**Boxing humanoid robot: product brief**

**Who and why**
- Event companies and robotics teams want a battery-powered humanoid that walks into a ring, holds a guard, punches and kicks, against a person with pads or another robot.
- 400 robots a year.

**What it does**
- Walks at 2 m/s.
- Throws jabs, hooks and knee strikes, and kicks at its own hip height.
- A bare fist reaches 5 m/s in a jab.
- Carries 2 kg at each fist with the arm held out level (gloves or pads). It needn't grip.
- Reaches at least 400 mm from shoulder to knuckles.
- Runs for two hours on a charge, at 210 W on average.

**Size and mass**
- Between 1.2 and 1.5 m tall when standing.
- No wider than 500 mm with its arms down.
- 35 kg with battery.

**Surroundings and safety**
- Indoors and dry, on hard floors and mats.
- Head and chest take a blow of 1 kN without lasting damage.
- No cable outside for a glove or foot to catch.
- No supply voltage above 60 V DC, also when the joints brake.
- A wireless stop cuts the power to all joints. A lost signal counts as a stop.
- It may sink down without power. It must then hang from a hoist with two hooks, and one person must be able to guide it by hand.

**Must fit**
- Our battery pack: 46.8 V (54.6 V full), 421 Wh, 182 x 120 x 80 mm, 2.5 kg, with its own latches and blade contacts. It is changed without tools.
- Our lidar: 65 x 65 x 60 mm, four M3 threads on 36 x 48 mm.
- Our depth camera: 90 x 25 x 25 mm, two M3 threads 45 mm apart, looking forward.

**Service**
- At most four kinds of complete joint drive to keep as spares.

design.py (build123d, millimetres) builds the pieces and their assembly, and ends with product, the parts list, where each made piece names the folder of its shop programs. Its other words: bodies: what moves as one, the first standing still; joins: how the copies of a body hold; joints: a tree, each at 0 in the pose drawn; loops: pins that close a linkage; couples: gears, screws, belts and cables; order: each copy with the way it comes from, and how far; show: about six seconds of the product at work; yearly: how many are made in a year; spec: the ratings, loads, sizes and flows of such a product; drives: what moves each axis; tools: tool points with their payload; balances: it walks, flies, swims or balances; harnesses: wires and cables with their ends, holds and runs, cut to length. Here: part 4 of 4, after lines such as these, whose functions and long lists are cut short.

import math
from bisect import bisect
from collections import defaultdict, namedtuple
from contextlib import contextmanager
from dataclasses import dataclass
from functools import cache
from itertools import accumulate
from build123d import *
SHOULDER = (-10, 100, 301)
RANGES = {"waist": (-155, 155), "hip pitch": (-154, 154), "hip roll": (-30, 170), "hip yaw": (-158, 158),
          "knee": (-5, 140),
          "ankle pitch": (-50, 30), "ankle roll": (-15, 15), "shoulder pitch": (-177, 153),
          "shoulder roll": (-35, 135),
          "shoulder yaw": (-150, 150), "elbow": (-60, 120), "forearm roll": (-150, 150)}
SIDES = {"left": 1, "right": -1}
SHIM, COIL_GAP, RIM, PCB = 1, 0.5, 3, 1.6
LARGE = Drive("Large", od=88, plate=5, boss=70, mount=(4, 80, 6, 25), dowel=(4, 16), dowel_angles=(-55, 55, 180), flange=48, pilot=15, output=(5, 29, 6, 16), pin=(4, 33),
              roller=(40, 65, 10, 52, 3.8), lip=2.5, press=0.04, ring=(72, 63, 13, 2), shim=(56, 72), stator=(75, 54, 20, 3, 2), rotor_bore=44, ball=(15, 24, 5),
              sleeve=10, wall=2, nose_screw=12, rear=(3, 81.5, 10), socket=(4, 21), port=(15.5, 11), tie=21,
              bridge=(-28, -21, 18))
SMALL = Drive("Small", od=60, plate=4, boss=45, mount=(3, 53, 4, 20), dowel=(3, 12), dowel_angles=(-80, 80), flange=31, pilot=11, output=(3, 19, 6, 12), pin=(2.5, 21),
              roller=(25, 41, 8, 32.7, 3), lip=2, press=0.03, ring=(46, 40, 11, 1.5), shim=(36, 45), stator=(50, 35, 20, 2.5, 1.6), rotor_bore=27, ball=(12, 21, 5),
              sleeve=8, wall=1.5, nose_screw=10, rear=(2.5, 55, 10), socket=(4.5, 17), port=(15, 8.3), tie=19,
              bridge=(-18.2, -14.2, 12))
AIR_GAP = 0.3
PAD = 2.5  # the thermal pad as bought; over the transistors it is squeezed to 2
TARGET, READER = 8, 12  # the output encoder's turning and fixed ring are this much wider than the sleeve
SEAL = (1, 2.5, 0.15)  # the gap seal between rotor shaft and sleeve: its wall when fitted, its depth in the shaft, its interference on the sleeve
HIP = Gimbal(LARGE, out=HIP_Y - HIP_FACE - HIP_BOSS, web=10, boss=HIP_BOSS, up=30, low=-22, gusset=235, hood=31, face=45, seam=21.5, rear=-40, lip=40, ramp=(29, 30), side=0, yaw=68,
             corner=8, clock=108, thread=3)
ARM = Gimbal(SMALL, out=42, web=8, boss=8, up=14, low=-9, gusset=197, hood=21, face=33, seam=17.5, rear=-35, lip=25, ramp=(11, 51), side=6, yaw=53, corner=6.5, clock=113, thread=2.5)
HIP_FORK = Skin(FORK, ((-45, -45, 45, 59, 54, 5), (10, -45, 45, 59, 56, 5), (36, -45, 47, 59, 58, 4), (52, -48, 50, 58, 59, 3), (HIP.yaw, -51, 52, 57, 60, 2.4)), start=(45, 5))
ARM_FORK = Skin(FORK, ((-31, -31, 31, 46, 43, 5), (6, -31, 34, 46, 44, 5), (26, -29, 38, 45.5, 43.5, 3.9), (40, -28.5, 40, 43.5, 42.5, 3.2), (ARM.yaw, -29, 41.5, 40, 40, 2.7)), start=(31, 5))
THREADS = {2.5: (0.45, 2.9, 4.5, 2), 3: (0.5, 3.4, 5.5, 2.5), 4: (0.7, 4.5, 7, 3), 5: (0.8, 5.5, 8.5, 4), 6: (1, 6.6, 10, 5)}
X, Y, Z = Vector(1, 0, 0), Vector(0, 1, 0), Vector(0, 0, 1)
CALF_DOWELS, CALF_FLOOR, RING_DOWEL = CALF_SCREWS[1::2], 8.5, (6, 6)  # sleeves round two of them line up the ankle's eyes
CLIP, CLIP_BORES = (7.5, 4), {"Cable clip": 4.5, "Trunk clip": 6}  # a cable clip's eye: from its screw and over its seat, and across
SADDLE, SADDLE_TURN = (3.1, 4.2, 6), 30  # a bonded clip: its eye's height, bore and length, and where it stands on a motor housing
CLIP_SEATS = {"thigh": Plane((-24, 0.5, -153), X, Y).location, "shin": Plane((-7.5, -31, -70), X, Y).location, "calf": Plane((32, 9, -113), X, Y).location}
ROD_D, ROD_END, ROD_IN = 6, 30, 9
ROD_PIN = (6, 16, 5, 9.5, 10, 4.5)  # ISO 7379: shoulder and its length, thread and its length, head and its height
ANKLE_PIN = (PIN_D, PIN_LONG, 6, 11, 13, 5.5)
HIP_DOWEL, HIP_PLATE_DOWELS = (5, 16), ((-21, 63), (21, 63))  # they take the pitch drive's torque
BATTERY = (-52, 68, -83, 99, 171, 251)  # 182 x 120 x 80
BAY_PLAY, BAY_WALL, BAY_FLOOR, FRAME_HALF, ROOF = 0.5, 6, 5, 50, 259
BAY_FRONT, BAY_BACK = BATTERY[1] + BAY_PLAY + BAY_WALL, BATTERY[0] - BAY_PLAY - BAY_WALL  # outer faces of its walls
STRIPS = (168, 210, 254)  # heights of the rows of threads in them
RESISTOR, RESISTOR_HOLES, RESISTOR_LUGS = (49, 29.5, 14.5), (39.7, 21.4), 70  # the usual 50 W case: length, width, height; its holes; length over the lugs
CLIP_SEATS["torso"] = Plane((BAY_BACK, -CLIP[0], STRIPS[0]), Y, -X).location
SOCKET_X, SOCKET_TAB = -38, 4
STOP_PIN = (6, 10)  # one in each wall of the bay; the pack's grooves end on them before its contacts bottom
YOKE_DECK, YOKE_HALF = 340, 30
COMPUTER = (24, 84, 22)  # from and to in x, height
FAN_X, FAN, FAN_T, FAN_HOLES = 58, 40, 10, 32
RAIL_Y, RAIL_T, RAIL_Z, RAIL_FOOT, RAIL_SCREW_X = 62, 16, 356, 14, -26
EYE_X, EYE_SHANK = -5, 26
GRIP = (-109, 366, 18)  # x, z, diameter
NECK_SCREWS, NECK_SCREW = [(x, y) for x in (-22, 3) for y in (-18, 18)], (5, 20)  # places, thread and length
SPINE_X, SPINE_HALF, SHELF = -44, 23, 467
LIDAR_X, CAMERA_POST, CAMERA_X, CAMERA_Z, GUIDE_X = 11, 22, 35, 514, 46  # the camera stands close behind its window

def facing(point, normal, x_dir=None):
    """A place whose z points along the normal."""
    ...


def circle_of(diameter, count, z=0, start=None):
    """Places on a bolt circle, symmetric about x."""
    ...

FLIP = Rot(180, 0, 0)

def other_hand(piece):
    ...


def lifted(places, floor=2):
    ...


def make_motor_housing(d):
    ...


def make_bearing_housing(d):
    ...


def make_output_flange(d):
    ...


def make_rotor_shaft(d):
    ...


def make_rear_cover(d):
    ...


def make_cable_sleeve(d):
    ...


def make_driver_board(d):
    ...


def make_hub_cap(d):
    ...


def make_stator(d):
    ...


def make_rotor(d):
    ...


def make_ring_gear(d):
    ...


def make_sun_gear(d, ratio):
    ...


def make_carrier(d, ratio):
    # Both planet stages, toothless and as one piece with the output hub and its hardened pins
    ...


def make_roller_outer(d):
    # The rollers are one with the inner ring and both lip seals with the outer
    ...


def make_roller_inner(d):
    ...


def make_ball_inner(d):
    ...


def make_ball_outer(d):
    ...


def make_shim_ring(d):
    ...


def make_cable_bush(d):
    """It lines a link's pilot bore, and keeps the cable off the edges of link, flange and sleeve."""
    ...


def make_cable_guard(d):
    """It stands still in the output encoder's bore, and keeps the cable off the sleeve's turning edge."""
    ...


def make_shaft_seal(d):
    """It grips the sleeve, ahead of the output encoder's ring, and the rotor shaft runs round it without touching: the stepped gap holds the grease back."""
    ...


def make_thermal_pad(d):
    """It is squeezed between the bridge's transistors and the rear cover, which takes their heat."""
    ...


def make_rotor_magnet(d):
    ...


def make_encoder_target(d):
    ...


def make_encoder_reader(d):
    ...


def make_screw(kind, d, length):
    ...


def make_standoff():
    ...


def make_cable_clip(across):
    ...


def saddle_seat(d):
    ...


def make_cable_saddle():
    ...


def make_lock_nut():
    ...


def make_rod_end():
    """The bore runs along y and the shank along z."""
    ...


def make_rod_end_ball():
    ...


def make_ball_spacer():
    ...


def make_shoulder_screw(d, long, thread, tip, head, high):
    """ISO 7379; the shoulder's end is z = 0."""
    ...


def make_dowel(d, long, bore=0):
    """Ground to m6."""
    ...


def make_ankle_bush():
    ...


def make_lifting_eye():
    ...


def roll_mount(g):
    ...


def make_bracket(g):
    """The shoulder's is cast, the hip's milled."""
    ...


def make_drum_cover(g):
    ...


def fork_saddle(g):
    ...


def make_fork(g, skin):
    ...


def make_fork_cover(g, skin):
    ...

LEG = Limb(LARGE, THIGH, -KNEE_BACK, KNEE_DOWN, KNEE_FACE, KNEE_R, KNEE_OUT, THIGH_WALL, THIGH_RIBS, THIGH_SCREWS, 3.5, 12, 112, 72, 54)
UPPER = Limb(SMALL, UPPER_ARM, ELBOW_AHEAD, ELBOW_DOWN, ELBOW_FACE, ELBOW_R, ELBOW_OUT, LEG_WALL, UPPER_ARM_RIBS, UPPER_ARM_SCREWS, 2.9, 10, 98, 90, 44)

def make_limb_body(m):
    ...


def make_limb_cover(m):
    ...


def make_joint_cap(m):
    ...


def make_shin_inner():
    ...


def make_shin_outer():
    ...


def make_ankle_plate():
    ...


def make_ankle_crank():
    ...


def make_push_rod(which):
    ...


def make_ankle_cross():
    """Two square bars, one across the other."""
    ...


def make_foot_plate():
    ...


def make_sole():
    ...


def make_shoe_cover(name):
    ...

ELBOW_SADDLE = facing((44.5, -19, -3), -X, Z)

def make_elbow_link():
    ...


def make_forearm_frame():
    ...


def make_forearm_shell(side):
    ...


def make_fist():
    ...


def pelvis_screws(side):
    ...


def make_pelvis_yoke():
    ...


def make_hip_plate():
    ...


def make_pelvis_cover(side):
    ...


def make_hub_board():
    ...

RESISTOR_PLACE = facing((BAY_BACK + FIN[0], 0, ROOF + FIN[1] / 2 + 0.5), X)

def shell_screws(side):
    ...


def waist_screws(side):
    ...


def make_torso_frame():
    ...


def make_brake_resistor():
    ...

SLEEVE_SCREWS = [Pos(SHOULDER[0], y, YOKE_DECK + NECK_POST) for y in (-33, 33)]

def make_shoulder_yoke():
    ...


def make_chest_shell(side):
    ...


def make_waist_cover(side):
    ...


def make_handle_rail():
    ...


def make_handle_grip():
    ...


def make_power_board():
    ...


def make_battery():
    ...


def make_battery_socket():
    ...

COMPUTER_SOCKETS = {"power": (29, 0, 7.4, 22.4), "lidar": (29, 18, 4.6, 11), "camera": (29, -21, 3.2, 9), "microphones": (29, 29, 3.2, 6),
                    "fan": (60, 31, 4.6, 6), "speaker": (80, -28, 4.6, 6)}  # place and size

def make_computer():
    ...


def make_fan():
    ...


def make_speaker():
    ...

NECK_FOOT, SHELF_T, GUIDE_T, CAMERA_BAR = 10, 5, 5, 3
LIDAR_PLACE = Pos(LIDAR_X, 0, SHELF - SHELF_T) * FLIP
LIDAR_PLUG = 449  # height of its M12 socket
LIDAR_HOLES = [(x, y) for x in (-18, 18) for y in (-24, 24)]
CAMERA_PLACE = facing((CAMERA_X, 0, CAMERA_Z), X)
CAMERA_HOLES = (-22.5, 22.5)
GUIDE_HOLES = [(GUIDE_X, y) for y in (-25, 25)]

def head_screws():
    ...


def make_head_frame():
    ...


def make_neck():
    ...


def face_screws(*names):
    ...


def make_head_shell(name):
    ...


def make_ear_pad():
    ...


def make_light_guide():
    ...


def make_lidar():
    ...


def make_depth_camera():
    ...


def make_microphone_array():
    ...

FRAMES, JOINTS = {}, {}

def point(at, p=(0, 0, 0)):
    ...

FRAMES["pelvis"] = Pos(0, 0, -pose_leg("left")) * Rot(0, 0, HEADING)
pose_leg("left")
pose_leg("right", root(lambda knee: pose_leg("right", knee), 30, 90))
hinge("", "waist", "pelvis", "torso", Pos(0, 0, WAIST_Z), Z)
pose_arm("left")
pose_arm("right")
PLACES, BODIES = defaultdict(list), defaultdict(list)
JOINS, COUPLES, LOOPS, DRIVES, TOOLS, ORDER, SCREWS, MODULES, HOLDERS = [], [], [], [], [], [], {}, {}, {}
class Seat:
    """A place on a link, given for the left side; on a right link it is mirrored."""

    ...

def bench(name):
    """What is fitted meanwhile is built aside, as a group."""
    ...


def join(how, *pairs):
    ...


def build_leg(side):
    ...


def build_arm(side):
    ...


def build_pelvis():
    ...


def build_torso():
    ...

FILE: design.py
def build_head():
    torso = Seat("torso")
    torso.fit("Neck", 60 * Z)
    torso.screw("Button", 3, 8, lifted(SLEEVE_SCREWS), 120)
    torso.fit("Head frame", 140 * Z)
    torso.screw("Cap", *NECK_SCREW, [Pos(x, y, YOKE_DECK + NECK_FOOT) for x, y in NECK_SCREWS], 80, 150 * X)
    torso.fit("Lidar", 120 * X, at=LIDAR_PLACE)
    torso.screw("Button", 3, 10, [Pos(LIDAR_X + x, y, SHELF) for x, y in LIDAR_HOLES])
    torso.fit("Light guide", 80 * X, at=Pos(0, 0, SHELF))
    torso.fit("Microphone array", 80 * Z, at=Pos(0, 0, SHELF + GUIDE_T))
    torso.screw("Button", 3, 10, [Pos(x, y, SHELF + GUIDE_T + PCB) for x, y in GUIDE_HOLES])
    torso.fit("Depth camera", 90 * X, at=CAMERA_PLACE)
    torso.screw("Button", 3, 8, [CAMERA_PLACE * Pos(y, 0, -CAMERA_BAR) * FLIP for y in CAMERA_HOLES])


def close_trunk():
    pelvis, torso = Seat("pelvis"), Seat("torso")
    for side, name in ((1, "Front"), (-1, "Rear")):
        pelvis.fit(f"{name} pelvis cover", side * 160 * X)
        pelvis.screw("Cap", 3, 10, lifted(pelvis_screws(side)), 120)
        torso.fit(f"{name} waist cover", side * 160 * X)
        torso.fit(f"{name} chest shell", side * 160 * X)
        torso.screw("Cap", 3, 8, lifted(waist_screws(side) + shell_screws(side)))
    with bench("handle") as group:
        torso.fit("Handle grip", at=facing((GRIP[0], 0, GRIP[1]), Y))
        for s in SIDES.values():
            flank = Seat("torso", Pos(0, RAIL_Y), s)
            flank.fit("Handle rail", 40 * Y)
            flank.screw("Button", 6, 25, [facing((GRIP[0], RAIL_T / 2, GRIP[1]), Y)])
    torso.step(group, 15 * Z, -160 * X)
    for s in SIDES.values():
        flank = Seat("torso", Pos(0, RAIL_Y, RAIL_Z + RAIL_FOOT), s)
        flank.screw("Button", 6, 25, [Pos(RAIL_SCREW_X, 0)], 200)
        flank.fit("Lifting eye", 30 * Z, 120 * Y, at=Pos(EYE_X, 0))
    torso.fit("Head back", -120 * X)
    torso.screw("Cap", 3, 8, lifted(head_screws()))
    torso.fit("Mask", 140 * X)
    torso.fit("Visor", 140 * X)
    torso.screw("Tapping", 3.5, 13, lifted(face_screws()))
    for side, s in SIDES.items():
        join("press", (Seat("torso", s=s).fit(f"{side.title()} ear pad", 60 * Y), "Head frame-1"))
    join("snap", (torso.fit("Battery", 220 * Y), "Torso frame-1"))


COVER_SCREW = {2.5: 8, 3: 10}
# Both ankle motors work both axes; each is listed under one, with what the pair gives there
ANKLE_RATINGS = {"upper": {"rated": 18, "peak": 50}, "lower": {"rated": 13, "peak": 36}}
build_pelvis()
build_torso()
build_head()
close_trunk()
for side in SIDES:
    build_leg(side)
    build_arm(side)


# ---------------------------------------------------------------- wiring
# Supply rails; wires and contacts bear their fuse's current without end, and a blade fuse passes twice that for the second of a kick
#   VBAT   battery, 46.8 V (39 to 54.6), 30 A, 60 A peak; its own protection board and power button -> XT60 of the power board
#   VBUS   VBAT behind the main switch, which opens on the remote control's stop button, on losing its signal, or when the computer's BEAT ends
#   VLEGS  VBUS, fuse 30 A -> trunk, four AWG18 PTFE (11.7 A each, 7.5 in the bundle) and two Mega-Fit contacts (20 A each) a pole -> hub board
#   hub board's VLEFT and VRIGHT, fuses 15 A -> each leg's six drives in a chain of XT30 (15 A); two 0.6 mm2 PTFE a pole (15.2 A in the bundle) across the joints and down the thigh, silicone (16 A or more) elsewhere
#   hub board's VWAIST and power board's VLEFT and VRIGHT, fuses 10 A -> the waist drive, and each arm's five likewise: two AWG22 PTFE (10.6 A) and AWG20 silicone (12 A)
#   VBRAKE VBUS, slow fuse 4 A -> JST VH and AWG20 PTFE -> brake resistor, which the power board's chopper switches on above 57.2 V: 12 A for tenths of a second; the drives' braking fades from there to nothing at 59 V
#   +12V   converter on the power board, 5 A, fuse 3 A at its input -> computer, and from it lidar and fan
#   +5V    computer's USB ports, 1 A each -> depth camera and microphones; the speaker hangs on the computer's amplifier
#   +3V3   a converter on each board, 150 mA -> controller and both encoders, inertial sensor, stop receiver and watchdog
# Each stator is soldered into its own driver board. No joint has a brake: a board that loses its supply shorts its motor's windings. The spare sockets at each chain's end stay empty.
# The computer has five RS-485 buses: waist with inertial sensor, each leg, each arm. Each is one line of twisted pair, A and B,
# with 120 ohms in the computer and in its last drive; six drives at 1 kHz take 2.4 Mbit/s of its 4
HARNESSES = []
PLUG_OUT, PORT_OUT = 10, 3.5
FLEXING = "PTFE flex"  # fine-stranded and thin-walled, so that a limb's bundle fills a third of its hollow shaft, and the trunk under half
# Two thin wires share each supply contact, in its solder cup or a double crimp. The straight stretch in the shaft takes all twist, in degrees a metre:
# at most 2530 in an arm, where the wire bears 2990; 2120 in a leg, where it bears 2440; 1820 at the waist, where it bears 2020
ARM_WIRE, LEG_WIRE, TRUNK_WIRE, TWIN = "AWG22", "0.6 mm2", "AWG18", 2
BUSES = ("waist", "left leg", "right leg", "left arm", "right arm")
FREE_LENGTHS = {"battery cable": 71, "computer cable": 130, "fan lead": 32, "speaker lead": 80, "lidar cable": 54, "camera cable": 37, "microphone cable": 57,
                "waist feed": 65, "waist bus": 50, "hip feed": 59, "hip bus": 75, "shoulder feed": 65, "shoulder bus": 65, "upper crank feed": 105, "upper crank bus": 90,
                "elbow feed": 75, "elbow bus": 65}
LOOPS_ON_BOARD = {LARGE: (40, 26), SMALL: (31, 21)}  # free lengths of supply and bus from their plugs to the tie
# A cable is held on both sides of its joint: at which of its points in the link, its way there, and the free lengths across the joint, on to the supply plug and to the bus plug.
# One that enters the next drive by its output crosses that joint too, and its last length runs to the tie on that drive's board.
RELIEFS = {"hip roll": (1, -X, 118, 38, 36), "hip yaw": (5, -X, 190, 135), "lower crank": (3, -Z, 175, 92, 92),
           "shoulder roll": (1, -X, 119, 26, 24), "shoulder yaw": (5, -X, 150, 115), "forearm roll": (5, Y, 140, 145)}
KNEE_LENGTHS = (80, 80, 76, 72)  # from the ends of the thigh's braid to the supply and bus plugs of hip yaw and knee
KNEE_BRAID = 18  # it reaches so far to both sides of its clip
SECOND_CLIP = (7, 92)  # the shin's long cable is held once more: at which of its points, and the free length to there
CRANK_TAPES = [((37.5, 7, -139), 75), ((32.2, 8.5, -144), 75)]  # where the upper crank's feed and bus are taped to the shin's web, and their free lengths from there
BRAKE_LEADS = {1: 105, -1: 95}  # free lengths to the resistor's left and right lug


def harness(name, after, first, points, last, cover=None, **rest):
    via = ["a", FREE_LENGTHS[name.removeprefix("left ").removeprefix("right ")], *points, "b"]
    HARNESSES.append({"name": name, "after": after, "ends": {"a": first, "b": last}, "runs": [{"via": via, "cover": cover} if cover else via], **rest})


def feed(size, amps, rail="VBUS", insulation="silicone"):
    return [[rail, "a.2", "b.2", f"{size} {insulation} red", amps], ["GND", "a.1", "b.1", f"{size} {insulation} black", amps]]


def bus(first="a", last="b", pin=1, nets="{0}", insulation="silicone"):
    return [[nets.format(line), f"{first}.{pin + k}", f"{last}.{pin + k}", f"AWG28 {insulation} {colour}", 0.06] for k, (line, colour) in enumerate((("A", "yellow"), ("B", "green")))]


def twisted(*via):
    return {"via": list(via), "cover": "twisted"}


def sockets(board, number, keyed="wired alike", **more):
    """A supply socket and the bus socket beside it."""
    return [{"board": board, "ref": f"J{number + k}", "keyed": keyed, **more} for k in (0, 1)]


def drive_sockets(module, side, **more):
    return sockets(module.board, 3 if side * module.mount.s > 0 else 1, "either socket will do", **more)


def before_plugs(module, side):
    d = module.drive
    return [module.mount.point(x + out + 3, side * y, -d.board_top - 2.5) for (x, y), out in ((d.socket, PLUG_OUT), (d.port, PORT_OUT))]


def through_sleeve(module):
    d = module.drive
    return [module.mount.point(x, 0, z) for x, z in ((11, -d.board_top - 0.65 * d.sleeve), (4.5, -d.board_top - 0.8 * d.sleeve), (0, -d.board_top), (0, -d.stack_start), (0, -2))]


def board_tie(module):
    d = module.drive
    return {"tie": module.board, "at": module.mount.point(d.tie, 0, -d.board_top - d.sleeve / 3), "along": module.mount.way(*-X)}


def connect(name, after, firsts, points, module, sides, size, amps, rail="VBUS", nets="{0}", holds=({}, {})):
    """Supply and bus to a drive on the same link; each has its first end, its points and its side of the drive's board."""
    for k, (kind, cover, wires) in enumerate((("feed", None, feed(size, amps, rail)), ("bus", "twisted", bus(nets=nets)))):
        harness(f"{name} {kind}", after, firsts[k], [*points[k], before_plugs(module, sides[k])[k]], drive_sockets(module, sides[k])[k], cover, wires=wires, holds=holds[k])


def on_board(module, side, end, tie):
    """The runs from a drive's two plugs to the tie on its board."""
    d = module.drive
    supply, data = ([length, module.mount.point(d.tie + y / 3 + 2, side * y / 2, -d.board_top - 3), tie] for (_, y), length in zip((d.socket, d.port), LOOPS_ON_BOARD[d]))
    return [[end, *supply], twisted(f"{end} bus", *data)]


def limb_cable(name, after, ends, holds, runs, size, amps):
    HARNESSES.append({"name": f"{name} cable", "after": after, "ends": dict(zip(("a", "a bus", "b", "b bus"), ends)), "holds": holds, "runs": runs,
                      "wires": TWIN * feed(size, amps / TWIN, insulation=FLEXING) + bus("a bus", "b bus", insulation=FLEXING)})


def chain(start, out, link, points, end, into, size, amps, plugged=None):
    """From one drive's board through its hollow shaft and along the link to the next drive. It is threaded in place."""
    a, b = MODULES[start], MODULES[end]
    route, after = [link.point(*p) for p in points], plugged or f"@{end} drive"
    k, along, across, *tails = RELIEFS[end.split(maxsplit=1)[1]]
    holder = HOLDERS[link.body]
    holds = {"tie": board_tie(a), "relief": {"by": holder, "after": holder, "at": route[k], "along": link.way(*along)}}
    braided = ["tie", across, *through_sleeve(a), *route[:k], "relief"]
    if clip := HOLDERS.get(f"before {end}"):
        braided += [SECOND_CLIP[1], *route[k + 1:SECOND_CLIP[0]], "clip"]
        k = SECOND_CLIP[0]
        holds["clip"] = {"by": clip, "after": clip, "at": route[k], "along": link.way(*along)}
    if b.mount.body == link.body:
        supply, data = ([braided[-1], length, *route[k + 1:], before] for length, before in zip(tails, before_plugs(b, into)))
        last = [[*supply, "b"], twisted(*data, "b bus")]
    else:
        braided += [*tails, *route[k + 1:], *through_sleeve(b)[::-1], "far tie"]
        after, holds["far tie"] = holder, {**board_tie(b), "after": holder}
        last = on_board(b, into, "b", "far tie")
    limb_cable(end, f"@{start} drive", drive_sockets(a, out) + drive_sockets(b, into, after=after, fitted_in_place=True), holds,
               [*on_board(a, out, "a", "tie"), {"via": braided, "cover": "braid"}, *last], size, amps)


def wire_knee(side):
    """Down the thigh, from the board of its yaw drive."""
    thigh, yaw, knee, clip = Seat(f"{side} thigh"), MODULES[f"{side} hip yaw"], MODULES[f"{side} knee"], HOLDERS[f"{side} thigh"]
    above = [[thigh.point(*p) for p in points] for points in (((-21, 27, -77), (-20, 17, -105)), ((-11, 30, -76), (-14, 18, -105)))]
    below = [thigh.point(-18, 13, -175), thigh.point(-24, 30, -194)]
    firsts = [[length, before, *points, "upper"] for length, before, points in zip(KNEE_LENGTHS, before_plugs(yaw, 1), above)]
    lasts = [["lower", length, *below, before] for length, before in zip(KNEE_LENGTHS[2:], before_plugs(knee, -1))]
    holds = {name: {"at": thigh.point(*(Vector(in_clip("thigh")) + k * KNEE_BRAID * Z)), "along": thigh.way(*-Z)} for k, name in enumerate(("lower", "clip", "upper"), -1)}
    holds["clip"].update(by=clip, after=clip)
    limb_cable(f"{side} knee", f"@{side} knee drive", drive_sockets(yaw, 1) + drive_sockets(knee, -1), holds,
               [["a", *firsts[0]], twisted("a bus", *firsts[1]), {"via": ["upper", KNEE_BRAID + 1, "clip", KNEE_BRAID + 1, "lower"], "cover": "braid"},
                [*lasts[0], "b"], twisted(*lasts[1], "b bus")], LEG_WIRE, 15)


def in_clip(link):
    return point(CLIP_SEATS[link], (CLIP[0], 0, CLIP[1]))


def in_saddle(seat):
    return point(seat, (0, 0, SADDLE[0]))


def wire_limbs(side):
    s, name = SIDES[side], lambda words: f"{side} {words}"
    along = lambda link, *ways: [[link.point(*p) for p in points] for points in ways]
    branch = lambda limb: (f"V{side.upper()}>VBUS", f"{{0}}{BUSES.index(name(limb)) + 1}>{{0}}")
    connect(name("hip"), "@" + name("hip plate"), sockets("Hub board-1", 6 - s), along(Seat("pelvis", s=s), [(49, 13, 34), (36, 9.5, 22)], [(52, 22, 42), (48, 11, 20), (34, 9.5, 11)]),
            MODULES[name("hip pitch")], (-1, -1), "AWG16", 15, *branch("leg"))
    connect(name("shoulder"), "@shoulders", sockets("Power board-1", 5 - s), along(Seat("torso", s=s), [(-64, 30, 308), (-52, 35, 312), (-40, 39, 304)], [(-64, 19, 301), (-52, 30, 301), (-42, 41, 294)]),
            MODULES[name("shoulder pitch")], (1, 1), "AWG20", 10, *branch("arm"))
    for start, out, link, points, end, into, size, amps, plugged in (
            ("hip pitch", 1, "hip", ((-1, -41, 30), in_saddle(roll_mount(HIP) * saddle_seat(LARGE)), (-18, -32, 30)), "hip roll", 1, LEG_WIRE, 15, None),
            ("hip roll", -1, "hip fork", ((52, 0, -2), (54.5, 0, -12), (52, 0, -30), (51, 0, -45), (45, 0, -54), in_saddle(fork_saddle(HIP)), (12, 0, -53), (3, 0, -55), (0, 0, -62)),
             "hip yaw", -1, LEG_WIRE, 15, None),
            ("knee", 1, "shin", ((0, -39, -2), (0, -41, -15), (0, -37.5, -42), in_clip("shin"), (6, -19, -81), (17, -2, -82), (31, 10, -90), in_clip("calf"),
                                 (40, 14, -140), (38, 24, -165), (35, 35, -178)), "lower crank", 1, LEG_WIRE, 10, "shin"),
            ("shoulder pitch", -1, "shoulder", ((-2, -30, 16), in_saddle(roll_mount(ARM) * saddle_seat(SMALL)), (-23, -23.5, 19.5)), "shoulder roll", 1, ARM_WIRE, 10, None),
            ("shoulder roll", -1, "shoulder fork", ((39, 0, -2), (40.5, 0, -10), (39.5, 0, -22), (38.5, 1, -34), (33, 2.5, -42), in_saddle(fork_saddle(ARM)), (10, 4, -41.5), (2, 6, -43.5), (0, 6, -49)),
             "shoulder yaw", 1, ARM_WIRE, 10, None),
            ("elbow", -1, "elbow link", ((2, -34, 0), (10, -35, 0), (22, -34.5, -1), (33, -33.5, -3), (39, -27.5, -3), in_saddle(ELBOW_SADDLE), (44, -9, -5), (56, -2, -9), (78, 0, -10)),
             "forearm roll", 1, ARM_WIRE, 7, None)):
        chain(name(start), out, Seat(name(link)), points, name(end), into, size, amps, plugged and "@" + name(plugged))
    wire_knee(side)
    yaw = MODULES[name("shoulder yaw")]
    connect(name("elbow"), "@" + name("elbow drive"), drive_sockets(yaw, -1),
            [[before, *points] for before, points in zip(before_plugs(yaw, -1), along(Seat(name("upper arm")), [(12, 25, -67), (2, 28, -90)], [(7, 27, -66), (8, 24, -92)]))],
            MODULES[name("elbow")], (1, 1), "AWG20", 10)
    shin, lower, fitted = Seat(name("shin")), MODULES[name("lower crank")], "@" + name("upper ankle drive")
    rising, sinking = along(shin, [(35, 33, -212), (40, 20, -203), (41, 10, -175)], [(33, -6, -130), (33, -24, -130), (26, -37, -137)])
    tapes = [{"tape": {"by": "tape", "on": f"{side.title()} inner shin-1", "after": fitted, "at": shin.point(*at), "along": shin.way(-0.3, -0.3, 0.9)}} for at, _ in CRANK_TAPES]
    connect(name("upper crank"), "@" + name("upper crank drive"), drive_sockets(lower, -1, after=fitted),  # the upper board faces the shin's wall, so it is plugged first
            [[before, *rising, "tape", beyond, *sinking] for before, (_, beyond) in zip(before_plugs(lower, -1), CRANK_TAPES)], MODULES[name("upper crank")], (1, 1), "AWG18", 7, holds=tapes)


def wire_trunk():
    pelvis, torso, waist = Seat("pelvis"), Seat("torso"), MODULES["waist"]
    along = lambda link, *points: [link.point(*p) for p in points]
    end = lambda unit, by, at, out, row=Y: {"on": f"{unit}-1", "by": by, "at": torso.point(*at), "out": torso.way(*out), "row": torso.way(*row)}
    port = lambda name, by: end("Computer", by, (*COMPUTER_SOCKETS[name][:2], ROOF + COMPUTER[2]), Z)
    wires = lambda *rows: [[net, f"a.{pin}", f"b.{pin}", size, amps] for pin, (net, size, amps) in enumerate(rows, 1)]
    supply = lambda rail, amps, size: [(rail, f"{size} red", amps), ("GND", f"{size} black", amps)]
    buses = lambda count, pin, insulation, *ends: [wire for k in range(count) for wire in bus(*ends, pin + 2 * k, f"{{0}}{k + 1}", insulation)]
    cable = lambda kind, d, *cores: [{"kind": kind, "d": d, "from": "a", "to": "b", "cores": [[net, str(k), str(pin), colour, amps] for k, (net, pin, colour, amps) in enumerate(cores, 1)]}]
    harness("battery cable", "Power board-1", end("Battery socket", "XT60", (SOCKET_X, -FRAME_HALF - 12, BATTERY[5] - 6.5), -Y, X),
            along(torso, (-46, -87, 243), (-62, -77, 239)), {"board": "Power board-1", "ref": "J1"}, wires=feed("AWG12", 30, "VBAT"))
    plus, minus = supply("VLEGS>VBUS", 15 / TWIN, f"{TRUNK_WIRE} {FLEXING}")
    HARNESSES.append({"name": "trunk", "after": "Power board-1",
                      "ends": dict(zip(("a", "a bus", "b", "b bus"), sockets("Power board-1", 2, out=torso.way(*-Z)) + sockets("Hub board-1", 1, out=pelvis.way(*-Z), fitted_in_place=True))),
                      "holds": {"clip": {"by": HOLDERS["torso"], "after": HOLDERS["torso"], "at": torso.point(*in_clip("torso")), "along": torso.way(*-Z)}, "tie": board_tie(waist)},
                      "runs": [["a", 34, "clip"], twisted("a bus", 38, "clip"),
                               ["clip", 205, *along(torso, (-57, 0, 152), (-44, 0, 149), (-26, 0, 154), (-8, 0, 153), (0, 0, 139), (0, 0, 128)), *through_sleeve(waist)[::-1], "tie"],
                               ["tie", 76, *along(pelvis, (33, 0, 46), (37, 0, 30), (47, 0, 22), (56, 0, 32)), "b"],
                               twisted("tie", 75, *along(pelvis, (33, -4, 49), (38, -24, 41), (48, -39, 42)), "b bus")],
                      "wires": TWIN * wires(minus, minus, plus, plus) + buses(3, 1, FLEXING, "a bus", "b bus")})
    lug = lambda s: point(RESISTOR_PLACE, (s * RESISTOR_LUGS / 2, 0, RESISTOR[2] / 2))
    HARNESSES.append({"name": "brake lead", "after": "Power board-1",
                      "ends": {"a": {"board": "Power board-1", "ref": "J9"}, **{side: end("Brake resistor", "solder", lug(s), s * Y, Z) for side, s in SIDES.items()}},
                      "runs": [["a", BRAKE_LEADS[s], *along(torso, (-85, s * 10 - 7, 277), (-76, s * 36, 285), (-65, s * 43, 293), (-55, s * 45, 293), (-49, s * 44, 281)), side] for side, s in SIDES.items()],
                      "wires": [["DUMP", "a.1", "left.1", "AWG20 PTFE white", 4], ["VBRAKE", "a.2", "right.1", "AWG20 PTFE red", 4]]})
    connect("waist", "Hub board-1", sockets("Hub board-1", 3), [along(pelvis, (49, 35, 38), (39, 28, 39), (31, 22, 50)), along(pelvis, (49, -30, 47), (40, -22, 49), (31, -13, 53))],
            waist, (1, -1), "AWG20", 10, "VWAIST>VBUS", "{0}1>{0}")
    harness("computer cable", "@shoulders", {"board": "Power board-1", "ref": "J8"}, along(torso, (-64, 0, 310), (-45, 0, 316), (10, 0, 313), (27, 0, 301)), port("power", "Micro-Fit 2x7"), "twisted",
            wires=wires(*supply("+12V", 3, "AWG20 PTFE"), ("BEAT", "AWG28 PTFE white", 0.01), ("LEVEL", "AWG28 PTFE blue", 0.01)) + buses(len(BUSES), 5, "PTFE", "a", "b"))
    harness("fan lead", "Fan-1", end("Fan", "lead", (FAN_X - 10, FAN / 2, ROOF + COMPUTER[2] + 7), Y, X), along(torso, (52, 29, 295), (58, 31, 293)), port("fan", "JST GH 2"), wires=wires(*supply("+12V", 0.1, "AWG28 PTFE")))
    harness("speaker lead", "Computer-1", end("Speaker", "lead", (BAY_FRONT + 10, -12, STRIPS[1] + 22), Z), along(torso, (88, -20, 255), (89, -27, 284), (85, -28, 292)),
            port("speaker", "JST PH 2"), wires=wires(("SPK+", "AWG26 silicone red", 1), ("SPK-", "AWG26 silicone black", 1)))

    # The head's cables are taped to yoke and shelf, and pass behind the lidar's dome
    tape = lambda on, *at: {"by": "tape", "on": on, "at": torso.point(*at), "along": torso.way(*Z)}
    on_yoke = lambda y, d: {"yoke": tape("Shoulder yoke-1", SHOULDER[0] + YOKE_HALF + d / 2 + 0.3, y, YOKE_DECK - 3)}

    def up_the_neck(y, x, d, beyond):
        s = math.copysign(1, y)
        return ({**on_yoke(y, d), "shelf": tape("Head frame-1", x, s * (31.3 + d / 2), SHELF - SHELF_T / 2)},
                ["yoke", 150, *along(torso, (22, y, 354), (x + 34, 1.3 * y, 385), (x + 3, s * 33, 425)), "shelf", beyond])

    holds, points = up_the_neck(-19, -26, 3.6, 85)
    harness("camera cable", "Depth camera-1", port("camera", "USB-C"), points + along(torso, (-24, -35, 500), (-8, -36, 513)), end("Depth camera", "USB-C", (CAMERA_X, -36, CAMERA_Z), -X),
            holds=holds, cables=[{"kind": "USB 3 cable", "d": 3.6, "from": "a", "to": "b", "amps": 0.7}])
    holds, points = up_the_neck(21, -30, 2.6, 125)
    harness("microphone cable", "Microphone array-1", port("microphones", "JST SH 4"), points + along(torso, (-16, 34, 481), (20, 35, 486), (35, 20, 496), (41, 4, 495)),
            end("Microphone array", "JST SH 4", (GUIDE_X - 4.5, 0, SHELF + GUIDE_T + 6), Z), holds=holds,
            cables=cable("4x0.08 screened cable with a twisted pair", 2.6, ("+5V", 1, "red", 0.2), ("D-", 2, "white", 0.02), ("D+", 3, "green", 0.02), ("GND", 4, "black", 0.2)))
    harness("lidar cable", "Lidar-1", port("lidar", "JST GH 6"), ["yoke", 137, *along(torso, (23, 13, 354), (6, 19, 382), (-22, 30, 418)), "flank", 118, *along(torso, (20, 44, 453), (54, 42, LIDAR_PLUG))],
            {**end("Lidar", "M12 12", (LIDAR_X + 32.5, 0, LIDAR_PLUG), X, Z), "exit": torso.way(*Y)},
            holds={**on_yoke(13, 4.5), "flank": {**tape("Lidar-1", LIDAR_X - 23, 35, 444), "along": torso.way(0.8, 0.2, 0.6)}},
            cables=cable("6x0.14 screened cable with twisted pairs", 4.5, ("+12V", 1, "red", 0.6), ("GND", 2, "black", 0.6),
                         *((net, pin, colour, 0.02) for pin, (net, colour) in enumerate((("TX+", "white"), ("TX-", "orange"), ("RX+", "yellow"), ("RX-", "green")), 4))))


wire_trunk()
for side in SIDES:
    wire_limbs(side)


# ---------------------------------------------------------------- what each piece is made of, or bought as
CAST, BAR, COVER = "aluminium A356", "aluminium 6061-T6", "PC-ABS"  # the castings are solution treated and aged to T6 before machining
GREY, SILVER, BLACK, DARK = "#8d9099 paint", "#b4b7c0 paint", "#17171a plastic", "#4a4c54 plastic"


def both(*names):
    return [f"{side.title()} {name}" for name in names for side in SIDES]


def sizes(*names):
    return [f"{d.name} {name}" for name in names for d in (LARGE, SMALL)]


def tapped(d, places, depth):
    return [{"male": False, "d": d, "pitch": THREADS[d][0], "from": point(at), "to": point(at, (0, 0, -depth))} for at in places]


MADE = [
    (BAR, "black anodised aluminium", sizes("motor housing", "bearing housing", "rear cover", "hub cap") + ["Handle grip"]),
    (BAR, "aluminium", both("ankle plate") + ["Torso frame"]),
    ("aluminium 7075-T6", "aluminium", sizes("output flange", "rotor shaft") + ["Ankle crank"]),
    ("aluminium 7075-T6", "black anodised aluminium", both("hip bracket") + ["Ankle cross"]),
    ("aluminium 6063-T6", "aluminium", sizes("cable sleeve")),
    ("stainless steel 304", "stainless steel", ["Upper push rod", "Lower push rod"]),
    ("FR4", "green plastic", sizes("driver board") + ["Hub board", "Power board"]),
    (CAST, "aluminium", ["Pelvis yoke", "Head frame", "Forearm frame"]),
    (CAST, "#17171a paint", ["Hip plate", "Foot plate", "Shoulder yoke"]),
    (CAST, "#34363d paint", both("elbow link")),
    (CAST, GREY, both("hip fork", "thigh", "inner shin", "outer shin")),
    (CAST, SILVER, both("shoulder bracket", "shoulder fork", "upper arm") + ["Handle rail"]),
    (COVER, GREY, both("hip fork cover", "thigh cover") + ["Front chest shell", "Rear chest shell"]),
    (COVER, SILVER, both("shoulder fork cover", "upper arm cover") + ["Outer forearm shell", "Inner forearm shell", "Toe cover", "Heel cover", "Visor"]),
    (COVER, BLACK, both("hip drum cover", "shoulder drum cover", "ear pad") + ["Front waist cover", "Rear waist cover", "Neck", "Instep cover", "Knee cap", "Elbow cap"]),
    (COVER, DARK, ["Front pelvis cover", "Rear pelvis cover", "Head back"]),
    ("PC", DARK, ["Mask"]),  # dyed to pass infrared: the lidar looks forward and to the sides through it
    ("rubber", "black rubber", ["Sole"]),
    ("rubber", DARK, both("fist")),
    ("acrylic", "clear", ["Light guide"]),
]
PIECES = {name: {"folder": name.lower().replace(" ", "_"), "material": material, "finish": finish} for material, finish, names in MADE for name in names}


def buy(unit, material, finish, grams, **threads):
    for name, mass in grams.items():
        PIECES[name] = {"bought": unit, "material": material, "finish": finish, "grams": mass}
    PIECES[name].update(threads)


buy("frameless motor 75 x 20, 48 V, 2.2 N m rated, 6.6 N m peak", "steel", "copper", {"Large stator": 340, "Large rotor": 100})
buy("frameless motor 50 x 20, 48 V, 0.6 N m rated, 1.7 N m peak", "steel", "copper", {"Small stator": 150, "Small rotor": 50})
buy("slim crossed roller bearing, sealed on both sides, bore 40, outside 65, width 10", "steel", "steel", {"Large roller bearing outer": 93, "Large roller bearing inner": 67})
buy("slim crossed roller bearing, sealed on both sides, bore 25, outside 41, width 8", "steel", "steel", {"Small roller bearing outer": 29, "Small roller bearing inner": 21})
for d, ratio, grams in ((LARGE, 14.3, (130, 15, 185)), (LARGE, 22.5, (130, 3, 200)), (SMALL, 16, (50, 3, 60))):
    buy(f"two-stage planetary reducer set {d.ring[0]} mm, {ratio}:1, hollow", "steel", "steel", dict(zip((f"Ring gear {ratio}", f"Sun gear {ratio}", f"Planet carrier {ratio}"), grams)),
        threads=tapped(d.output[0], circle_of(*d.output[1:3], -d.plate), d.roller_end + 1 - d.plate))
for d, number in ((LARGE, 6802), (SMALL, 6801)):
    PIECES.update({f"{d.name} ball bearing {ring}": {"bought": f"BEARING {number}"} for ring in ("inner", "outer")})  # 2RS: they keep the gears' grease out of the motor
    buy(f"shim ring DIN 988 {d.shim[0]} x {d.shim[1]} x {SHIM}", "steel", "steel", {f"{d.name} shim ring": 12 if d is LARGE else 4.4})
    buy(f"silicone tube {d.sleeve - 1} x {d.pilot}, cut to {d.plate - 1}", "silicone", "black rubber", {f"{d.name} cable bush": 0.5 if d is LARGE else 0.2})
    buy(f"silicone washer {d.sleeve - 1} x {d.sleeve + 4} x 1", "silicone", "black rubber", {f"{d.name} cable guard": 0.1})
    buy(f"PTFE sealing ring {d.sleeve} x {d.sleeve + 2 * SEAL[0]} x {SEAL[1] + AIR_GAP}, its bore {SEAL[2]} under size", "PTFE", "white plastic", {f"{d.name} shaft seal": 0.2})
    buy(f"encoder ring magnet N45SH {d.ball[0]} x {d.ball[1]} x {RIM - 2 * AIR_GAP}, diametral", "steel", "nickel", {f"{d.name} rotor encoder ring": 5 if d is LARGE else 4.2})
    buy(f"inductive absolute ring encoder, bore {d.sleeve}, outside {d.sleeve + READER}, 15 bit SPI, solder-down", "FR4", "green plastic",
        {f"{d.name} output encoder ring": 0.3, f"{d.name} output encoder reader": 0.8})
    buy(f"soft thermal gap pad 5 W/mK, {PAD} thick, cut to {d.bridge[1] - d.bridge[0]} x {2 * d.bridge[2]}", "silicone", "grey rubber", {f"{d.name} thermal pad": 1.9 if d is LARGE else 0.7})
    buy(f"hardened dowel pin {d.dowel[0]} m6 x {d.dowel[1]}, steel, ISO 8734", "hardened steel, 60 HRC", "ground steel", {f"{d.name} reaction dowel": 1.58 if d is LARGE else 0.67})
buy(f"shim ring DIN 988 {ROD_D} x 12 x {SHIM}", "steel", "steel", {"Ball spacer": 0.7})
buy("shoulder screw ISO 7379 6 x 16, M5", "steel", "blackened steel", {"Rod pin": 7}, threads=[{"male": True, "d": 5, "pitch": 0.8, "from": [0, 0, -2.4], "to": [0, 0, -ROD_PIN[3]]}])
buy("ring dowel 6 x 4.3 x 6", "steel", "steel", {"Ring dowel": 0.6})
buy("high-misalignment rod end, M6 female, bore 6, 23 degrees", "steel", "blackened steel", {"Rod end ball": 7, "Rod end": 19}, threads=tapped(ROD_D, [Pos(0, 0, ROD_END)], ROD_IN + 3))
buy("shoulder screw ISO 7379 8 x 40, M6", "steel", "blackened steel", {"Ankle pin": 24}, threads=[{"male": True, "d": 6, "pitch": 1, "from": [0, 0, -2.4], "to": [0, 0, -ANKLE_PIN[3]]}])
buy("flanged plain bush 8 x 10 x 9.5, PTFE lined", "bronze", "bronze", {"Ankle bush": 3})
buy(f"lifting eye M6 x {EYE_SHANK}, stainless", "stainless steel", "stainless steel", {"Lifting eye": 21}, threads=[{"male": True, "d": 6, "pitch": 1, "from": [0, 0, 0], "to": [0, 0, -EYE_SHANK]}])
PIECES.update(SCREWS, **{"Lock nut": {"bought": "ISO4035 M6"}, "Hip dowel": {"bought": "ISO2338 5x16"}, "Battery stop pin": {"bought": "ISO2338 6x10"}})
buy("P-clip 4.8, M3", "PA6", BLACK, {"Cable clip": 0.4})
buy("P-clip 6.4, M3", "PA6", BLACK, {"Trunk clip": 0.4})
buy("self-adhesive locking cable clip for 4 to 5 mm", "PA6", BLACK, {"Cable saddle": 0.1})
buy("hexagon spacer 5.5 x 3.4 x 5", "brass", "brass", {"Spacer": 0.7})
buy("lithium-ion battery pack 13S 46.8 V 9 Ah 421 Wh with protection board, thermistor and power button", "ABS", GREY, {"Battery": 2500})
buy("blade socket for the battery pack, 60 V 60 A", "PA6", BLACK, {"Battery socket": 18})
buy("embedded computer, 8 cores, 12 V 25 W, with heat sink, five terminated RS-485 ports, digital and analogue pins, Wi-Fi and 5 W amplifier", "aluminium", "black anodised aluminium", {"Computer": 180},
    threads=tapped(3, [Pos(FAN_X, 0, ROOF + COMPUTER[2]) * at for at in circle_of(FAN_HOLES * math.sqrt(2), 4)], 8))
buy("aluminium-housed wirewound resistor 4.7 ohm 50 W, solder lugs", "aluminium", "gold anodised aluminium", {"Brake resistor": 30})
buy("fan 40 x 10, 12 V 1 W", "PBT", BLACK, {"Fan": 15})
buy("boxed speaker 44 mm, 4 ohm 5 W", "ABS", BLACK, {"Speaker": 40})
buy("3D lidar 360 degrees, 65 x 65 x 60, 12 V 6.5 W", "aluminium", BLACK, {"Lidar": 265}, threads=tapped(3, [Pos(*spot) * FLIP for spot in LIDAR_HOLES], 7))
buy("depth camera 90 x 25 x 25, USB 5 V 3.5 W", "aluminium", BLACK, {"Depth camera": 72}, threads=tapped(3, [Pos(x, 0) * FLIP for x in CAMERA_HOLES], 6))
buy("four-microphone array with status lights, USB 5 V 1 W", "FR4", "green plastic", {"Microphone array": 10})


def stance(seconds, **angles):
    angles = {name.replace("_", " "): angle for name, angle in angles.items()}
    zero = {name: RANGES[name.removeprefix("left ").removeprefix("right ")][0] - joint["range"][0] for name, joint in JOINTS.items() if "range" in joint}
    return {"move": {name: round(angles.get(name, drawn) - drawn, 1) for name, drawn in zero.items()}, "seconds": seconds}


def copies(name, piece):
    return [place * piece for place in PLACES[name]]


if __name__ == "__main__":
    assembly = Compound(children=[
        *copies("Large motor housing", make_motor_housing(LARGE)),  # Large motor housing
        *copies("Large bearing housing", make_bearing_housing(LARGE)),  # Large bearing housing
        *copies("Large output flange", make_output_flange(LARGE)),  # Large output flange
        *copies("Large rotor shaft", make_rotor_shaft(LARGE)),  # Large rotor shaft
        *copies("Large rear cover", make_rear_cover(LARGE)),  # Large rear cover
        *copies("Large cable sleeve", make_cable_sleeve(LARGE)),  # Large cable sleeve
        *copies("Large driver board", make_driver_board(LARGE)),  # Large driver board
        *copies("Large hub cap", make_hub_cap(LARGE)),  # Large hub cap
        *copies("Large stator", make_stator(LARGE)),  # Large stator
        *copies("Large rotor", make_rotor(LARGE)),  # Large rotor
        *copies("Large shim ring", make_shim_ring(LARGE)),  # Large shim ring
        *copies("Large cable bush", make_cable_bush(LARGE)),  # Large cable bush
        *copies("Large cable guard", make_cable_guard(LARGE)),  # Large cable guard
        *copies("Large roller bearing outer", make_roller_outer(LARGE)),  # Large roller bearing outer
        *copies("Large roller bearing inner", make_roller_inner(LARGE)),  # Large roller bearing inner
        *copies("Large ball bearing outer", make_ball_outer(LARGE)),  # Large ball bearing outer
        *copies("Large ball bearing inner", make_ball_inner(LARGE)),  # Large ball bearing inner
        *copies("Large rotor encoder ring", make_rotor_magnet(LARGE)),  # Large rotor encoder ring
        *copies("Large output encoder ring", make_encoder_target(LARGE)),  # Large output encoder ring
        *copies("Large output encoder reader", make_encoder_reader(LARGE)),  # Large output encoder reader
        *copies("Large shaft seal", make_shaft_seal(LARGE)),  # Large shaft seal
        *copies("Large thermal pad", make_thermal_pad(LARGE)),  # Large thermal pad
        *copies("Large reaction dowel", make_dowel(*LARGE.dowel)),  # Large reaction dowel
        *copies("Small motor housing", make_motor_housing(SMALL)),  # Small motor housing
        *copies("Small bearing housing", make_bearing_housing(SMALL)),  # Small bearing housing
        *copies("Small output flange", make_output_flange(SMALL)),  # Small output flange
        *copies("Small rotor shaft", make_rotor_shaft(SMALL)),  # Small rotor shaft
        *copies("Small rear cover", make_rear_cover(SMALL)),  # Small rear cover
        *copies("Small cable sleeve", make_cable_sleeve(SMALL)),  # Small cable sleeve
        *copies("Small driver board", make_driver_board(SMALL)),  # Small driver board
        *copies("Small hub cap", make_hub_cap(SMALL)),  # Small hub cap
        *copies("Small stator", make_stator(SMALL)),  # Small stator
        *copies("Small rotor", make_rotor(SMALL)),  # Small rotor
        *copies("Small shim ring", make_shim_ring(SMALL)),  # Small shim ring
        *copies("Small cable bush", make_cable_bush(SMALL)),  # Small cable bush
        *copies("Small cable guard", make_cable_guard(SMALL)),  # Small cable guard
        *copies("Small roller bearing outer", make_roller_outer(SMALL)),  # Small roller bearing outer
        *copies("Small roller bearing inner", make_roller_inner(SMALL)),  # Small roller bearing inner
        *copies("Small ball bearing outer", make_ball_outer(SMALL)),  # Small ball bearing outer
        *copies("Small ball bearing inner", make_ball_inner(SMALL)),  # Small ball bearing inner
        *copies("Small rotor encoder ring", make_rotor_magnet(SMALL)),  # Small rotor encoder ring
        *copies("Small output encoder ring", make_encoder_target(SMALL)),  # Small output encoder ring
        *copies("Small output encoder reader", make_encoder_reader(SMALL)),  # Small output encoder reader
        *copies("Small shaft seal", make_shaft_seal(SMALL)),  # Small shaft seal
        *copies("Small thermal pad", make_thermal_pad(SMALL)),  # Small thermal pad
        *copies("Small reaction dowel", make_dowel(*SMALL.dowel)),  # Small reaction dowel
        *copies("Ring gear 14.3", make_ring_gear(LARGE)),  # Ring gear 14.3
        *copies("Sun gear 14.3", make_sun_gear(LARGE, 14.3)),  # Sun gear 14.3

        *copies("Planet carrier 14.3", make_carrier(LARGE, 14.3)),  # Planet carrier 14.3
        *copies("Ring gear 22.5", make_ring_gear(LARGE)),  # Ring gear 22.5
        *copies("Sun gear 22.5", make_sun_gear(LARGE, 22.5)),  # Sun gear 22.5
        *copies("Planet carrier 22.5", make_carrier(LARGE, 22.5)),  # Planet carrier 22.5
        *copies("Ring gear 16", make_ring_gear(SMALL)),  # Ring gear 16
        *copies("Sun gear 16", make_sun_gear(SMALL, 16)),  # Sun gear 16
        *copies("Planet carrier 16", make_carrier(SMALL, 16)),  # Planet carrier 16
        *copies("Pelvis yoke", make_pelvis_yoke()),  # Pelvis yoke
        *copies("Hip plate", make_hip_plate()),  # Hip plate
        *copies("Hub board", make_hub_board()),  # Hub board
        *copies("Torso frame", make_torso_frame()),  # Torso frame
        *copies("Shoulder yoke", make_shoulder_yoke()),  # Shoulder yoke
        *copies("Power board", make_power_board()),  # Power board
        *copies("Battery", make_battery()),  # Battery
        *copies("Battery socket", make_battery_socket()),  # Battery socket
        *copies("Brake resistor", make_brake_resistor()),  # Brake resistor
        *copies("Computer", make_computer()),  # Computer
        *copies("Fan", make_fan()),  # Fan
        *copies("Speaker", make_speaker()),  # Speaker
        *copies("Handle rail", make_handle_rail()),  # Handle rail
        *copies("Handle grip", make_handle_grip()),  # Handle grip
        *copies("Lifting eye", make_lifting_eye()),  # Lifting eye
        *copies("Front pelvis cover", make_pelvis_cover(1)),  # Front pelvis cover
        *copies("Rear pelvis cover", make_pelvis_cover(-1)),  # Rear pelvis cover
        *copies("Front waist cover", make_waist_cover(1)),  # Front waist cover
        *copies("Rear waist cover", make_waist_cover(-1)),  # Rear waist cover
        *copies("Front chest shell", make_chest_shell(1)),  # Front chest shell
        *copies("Rear chest shell", make_chest_shell(-1)),  # Rear chest shell
        *copies("Neck", make_neck()),  # Neck
        *copies("Head frame", make_head_frame()),  # Head frame
        *copies("Lidar", make_lidar()),  # Lidar
        *copies("Depth camera", make_depth_camera()),  # Depth camera
        *copies("Microphone array", make_microphone_array()),  # Microphone array
        *copies("Light guide", make_light_guide()),  # Light guide
        *copies("Left ear pad", make_ear_pad()),  # Left ear pad
        *copies("Right ear pad", other_hand(make_ear_pad())),  # Right ear pad
        *copies("Head back", make_head_shell("back")),  # Head back
        *copies("Visor", make_head_shell("visor")),  # Visor
        *copies("Mask", make_head_shell("mask")),  # Mask
        *copies("Left hip bracket", make_bracket(HIP)),  # Left hip bracket
        *copies("Right hip bracket", other_hand(make_bracket(HIP))),  # Right hip bracket
        *copies("Left hip drum cover", make_drum_cover(HIP)),  # Left hip drum cover
        *copies("Right hip drum cover", other_hand(make_drum_cover(HIP))),  # Right hip drum cover
        *copies("Left hip fork", make_fork(HIP, HIP_FORK)),  # Left hip fork
        *copies("Right hip fork", other_hand(make_fork(HIP, HIP_FORK))),  # Right hip fork
        *copies("Left hip fork cover", make_fork_cover(HIP, HIP_FORK)),  # Left hip fork cover
        *copies("Right hip fork cover", other_hand(make_fork_cover(HIP, HIP_FORK))),  # Right hip fork cover
        *copies("Left thigh", make_limb_body(LEG)),  # Left thigh
        *copies("Right thigh", other_hand(make_limb_body(LEG))),  # Right thigh
        *copies("Left thigh cover", make_limb_cover(LEG)),  # Left thigh cover
        *copies("Right thigh cover", other_hand(make_limb_cover(LEG))),  # Right thigh cover
        *copies("Knee cap", make_joint_cap(LEG)),  # Knee cap
        *copies("Left inner shin", make_shin_inner()),  # Left inner shin
        *copies("Right inner shin", other_hand(make_shin_inner())),  # Right inner shin
        *copies("Left outer shin", make_shin_outer()),  # Left outer shin
        *copies("Right outer shin", other_hand(make_shin_outer())),  # Right outer shin
        *copies("Left ankle plate", make_ankle_plate()),  # Left ankle plate
        *copies("Right ankle plate", other_hand(make_ankle_plate())),  # Right ankle plate
        *copies("Ankle crank", make_ankle_crank()),  # Ankle crank
        *copies("Upper push rod", make_push_rod("upper")),  # Upper push rod
        *copies("Lower push rod", make_push_rod("lower")),  # Lower push rod
        *copies("Rod end", make_rod_end()),  # Rod end
        *copies("Rod end ball", make_rod_end_ball()),  # Rod end ball
        *copies("Lock nut", make_lock_nut()),  # Lock nut
        *copies("Ankle cross", make_ankle_cross()),  # Ankle cross
        *copies("Ankle bush", make_ankle_bush()),  # Ankle bush
        *copies("Ankle pin", make_shoulder_screw(*ANKLE_PIN)),  # Ankle pin
        *copies("Rod pin", make_shoulder_screw(*ROD_PIN)),  # Rod pin
        *copies("Ring dowel", make_dowel(*RING_DOWEL, bore=4.3)),  # Ring dowel
        *copies("Hip dowel", make_dowel(*HIP_DOWEL)),  # Hip dowel
        *copies("Battery stop pin", make_dowel(*STOP_PIN)),  # Battery stop pin
        *copies("Foot plate", make_foot_plate()),  # Foot plate
        *copies("Sole", make_sole()),  # Sole
        *copies("Toe cover", make_shoe_cover("toe")),  # Toe cover
        *copies("Instep cover", make_shoe_cover("instep")),  # Instep cover
        *copies("Heel cover", make_shoe_cover("heel")),  # Heel cover
        *copies("Left shoulder bracket", make_bracket(ARM)),  # Left shoulder bracket
        *copies("Right shoulder bracket", other_hand(make_bracket(ARM))),  # Right shoulder bracket
        *copies("Left shoulder drum cover", make_drum_cover(ARM)),  # Left shoulder drum cover
        *copies("Right shoulder drum cover", other_hand(make_drum_cover(ARM))),  # Right shoulder drum cover
        *copies("Left shoulder fork", make_fork(ARM, ARM_FORK)),  # Left shoulder fork
        *copies("Right shoulder fork", other_hand(make_fork(ARM, ARM_FORK))),  # Right shoulder fork
        *copies("Left shoulder fork cover", make_fork_cover(ARM, ARM_FORK)),  # Left shoulder fork cover
        *copies("Right shoulder fork cover", other_hand(make_fork_cover(ARM, ARM_FORK))),  # Right shoulder fork cover
        *copies("Left upper arm", make_limb_body(UPPER)),  # Left upper arm
        *copies("Right upper arm", other_hand(make_limb_body(UPPER))),  # Right upper arm
        *copies("Left upper arm cover", make_limb_cover(UPPER)),  # Left upper arm cover
        *copies("Right upper arm cover", other_hand(make_limb_cover(UPPER))),  # Right upper arm cover
        *copies("Elbow cap", make_joint_cap(UPPER)),  # Elbow cap
        *copies("Left elbow link", make_elbow_link()),  # Left elbow link
        *copies("Right elbow link", other_hand(make_elbow_link())),  # Right elbow link
        *copies("Outer forearm shell", make_forearm_shell(-1)),  # Outer forearm shell
        *copies("Inner forearm shell", make_forearm_shell(1)),  # Inner forearm shell
        *copies("Forearm frame", make_forearm_frame()),  # Forearm frame
        *copies("Left fist", make_fist()),  # Left fist
        *copies("Right fist", other_hand(make_fist())),  # Right fist
        *copies("Spacer", make_standoff()),  # Spacer
        *copies("Cable clip", make_cable_clip(CLIP_BORES["Cable clip"])),  # Cable clip
        *copies("Trunk clip", make_cable_clip(CLIP_BORES["Trunk clip"])),  # Trunk clip
        *copies("Cable saddle", make_cable_saddle()),  # Cable saddle
        *copies("Ball spacer", make_ball_spacer()),  # Ball spacer
        *copies("Button screw 2.5x10", make_screw("Button", 2.5, 10)),  # Button screw 2.5x10
        *copies("Button screw 3x6", make_screw("Button", 3, 6)),  # Button screw 3x6
        *copies("Button screw 3x8", make_screw("Button", 3, 8)),  # Button screw 3x8
        *copies("Button screw 3x10", make_screw("Button", 3, 10)),  # Button screw 3x10
        *copies("Button screw 3x12", make_screw("Button", 3, 12)),  # Button screw 3x12
        *copies("Button screw 3x16", make_screw("Button", 3, 16)),  # Button screw 3x16
        *copies("Button screw 5x16", make_screw("Button", 5, 16)),  # Button screw 5x16
        *copies("Button screw 6x25", make_screw("Button", 6, 25)),  # Button screw 6x25
        *copies("Cap screw 2.5x8", make_screw("Cap", 2.5, 8)),  # Cap screw 2.5x8
        *copies("Cap screw 2.5x12", make_screw("Cap", 2.5, 12)),  # Cap screw 2.5x12
        *copies("Cap screw 3x8", make_screw("Cap", 3, 8)),  # Cap screw 3x8
        *copies("Cap screw 3x10", make_screw("Cap", 3, 10)),  # Cap screw 3x10
        *copies("Cap screw 3x12", make_screw("Cap", 3, 12)),  # Cap screw 3x12
        *copies("Cap screw 3x16", make_screw("Cap", 3, 16)),  # Cap screw 3x16
        *copies("Cap screw 4x20", make_screw("Cap", 4, 20)),  # Cap screw 4x20
        *copies("Cap screw 5x16", make_screw("Cap", 5, 16)),  # Cap screw 5x16
        *copies("Cap screw 5x20", make_screw("Cap", 5, 20)),  # Cap screw 5x20
        *copies("Sunk screw 3x12", make_screw("Sunk", 3, 12)),  # Sunk screw 3x12
        *copies("Sunk screw 3x16", make_screw("Sunk", 3, 16)),  # Sunk screw 3x16
        *copies("Sunk screw 3x20", make_screw("Sunk", 3, 20)),  # Sunk screw 3x20
        *copies("Sunk screw 3x25", make_screw("Sunk", 3, 25)),  # Sunk screw 3x25
        *copies("Sunk screw 4x25", make_screw("Sunk", 4, 25)),  # Sunk screw 4x25
        *copies("Sunk screw 5x16", make_screw("Sunk", 5, 16)),  # Sunk screw 5x16
        *copies("Sunk screw 5x20", make_screw("Sunk", 5, 20)),  # Sunk screw 5x20
        *copies("Sunk screw 5x25", make_screw("Sunk", 5, 25)),  # Sunk screw 5x25
        *copies("Tapping screw 2.2x6.5", make_screw("Tapping", 2.2, 6.5)),  # Tapping screw 2.2x6.5
        *copies("Tapping screw 2.9x13", make_screw("Tapping", 2.9, 13)),  # Tapping screw 2.9x13
        *copies("Tapping screw 3.5x13", make_screw("Tapping", 3.5, 13)),  # Tapping screw 3.5x13
    ])

product = {
    "name": "Boxing humanoid robot",
    "yearly": 400,
    "pieces": PIECES,
    "bodies": dict(BODIES),
    "joins": JOINS,  # screws in metal and the push rods' threads also take medium threadlocker, which isn't listed
    "joints": list(JOINTS.values()),
    "loops": LOOPS,
    "couples": COUPLES,
    "drives": DRIVES,
    "tools": TOOLS,
    "balances": True,  # without power it sinks down, so it is parked hanging from its eyes
    "order": ORDER,
    "harnesses": HARNESSES,
    "spec": {"grams": 35000, "volts": 46.8, "watts": 210, "run_hours": 2},
    "show": [
        stance(0.7, waist=-25, left_shoulder_pitch=-85, left_shoulder_roll=20, left_shoulder_yaw=0, left_elbow=80, left_forearm_roll=85),
        stance(0.6),
        stance(0.8, waist=50, right_shoulder_pitch=-70, right_shoulder_roll=50, right_shoulder_yaw=-50, right_elbow=10, right_forearm_roll=60),
        stance(0.6),
        stance(0.8, waist=0, left_hip_pitch=-85, left_hip_roll=15, left_hip_yaw=15, left_knee=115, left_ankle_pitch=20, left_ankle_roll=8),
        stance(0.5, waist=0, left_hip_pitch=-85, left_hip_roll=15, left_hip_yaw=15, left_knee=10, left_ankle_pitch=-30, left_shoulder_roll=45, left_shoulder_yaw=30),
        stance(0.7),
        stance(0.8, waist=-15, right_hip_pitch=-90, right_hip_roll=25, right_hip_yaw=20, right_knee=120, right_ankle_pitch=20, right_ankle_roll=5),
        stance(0.7),
    ],
}
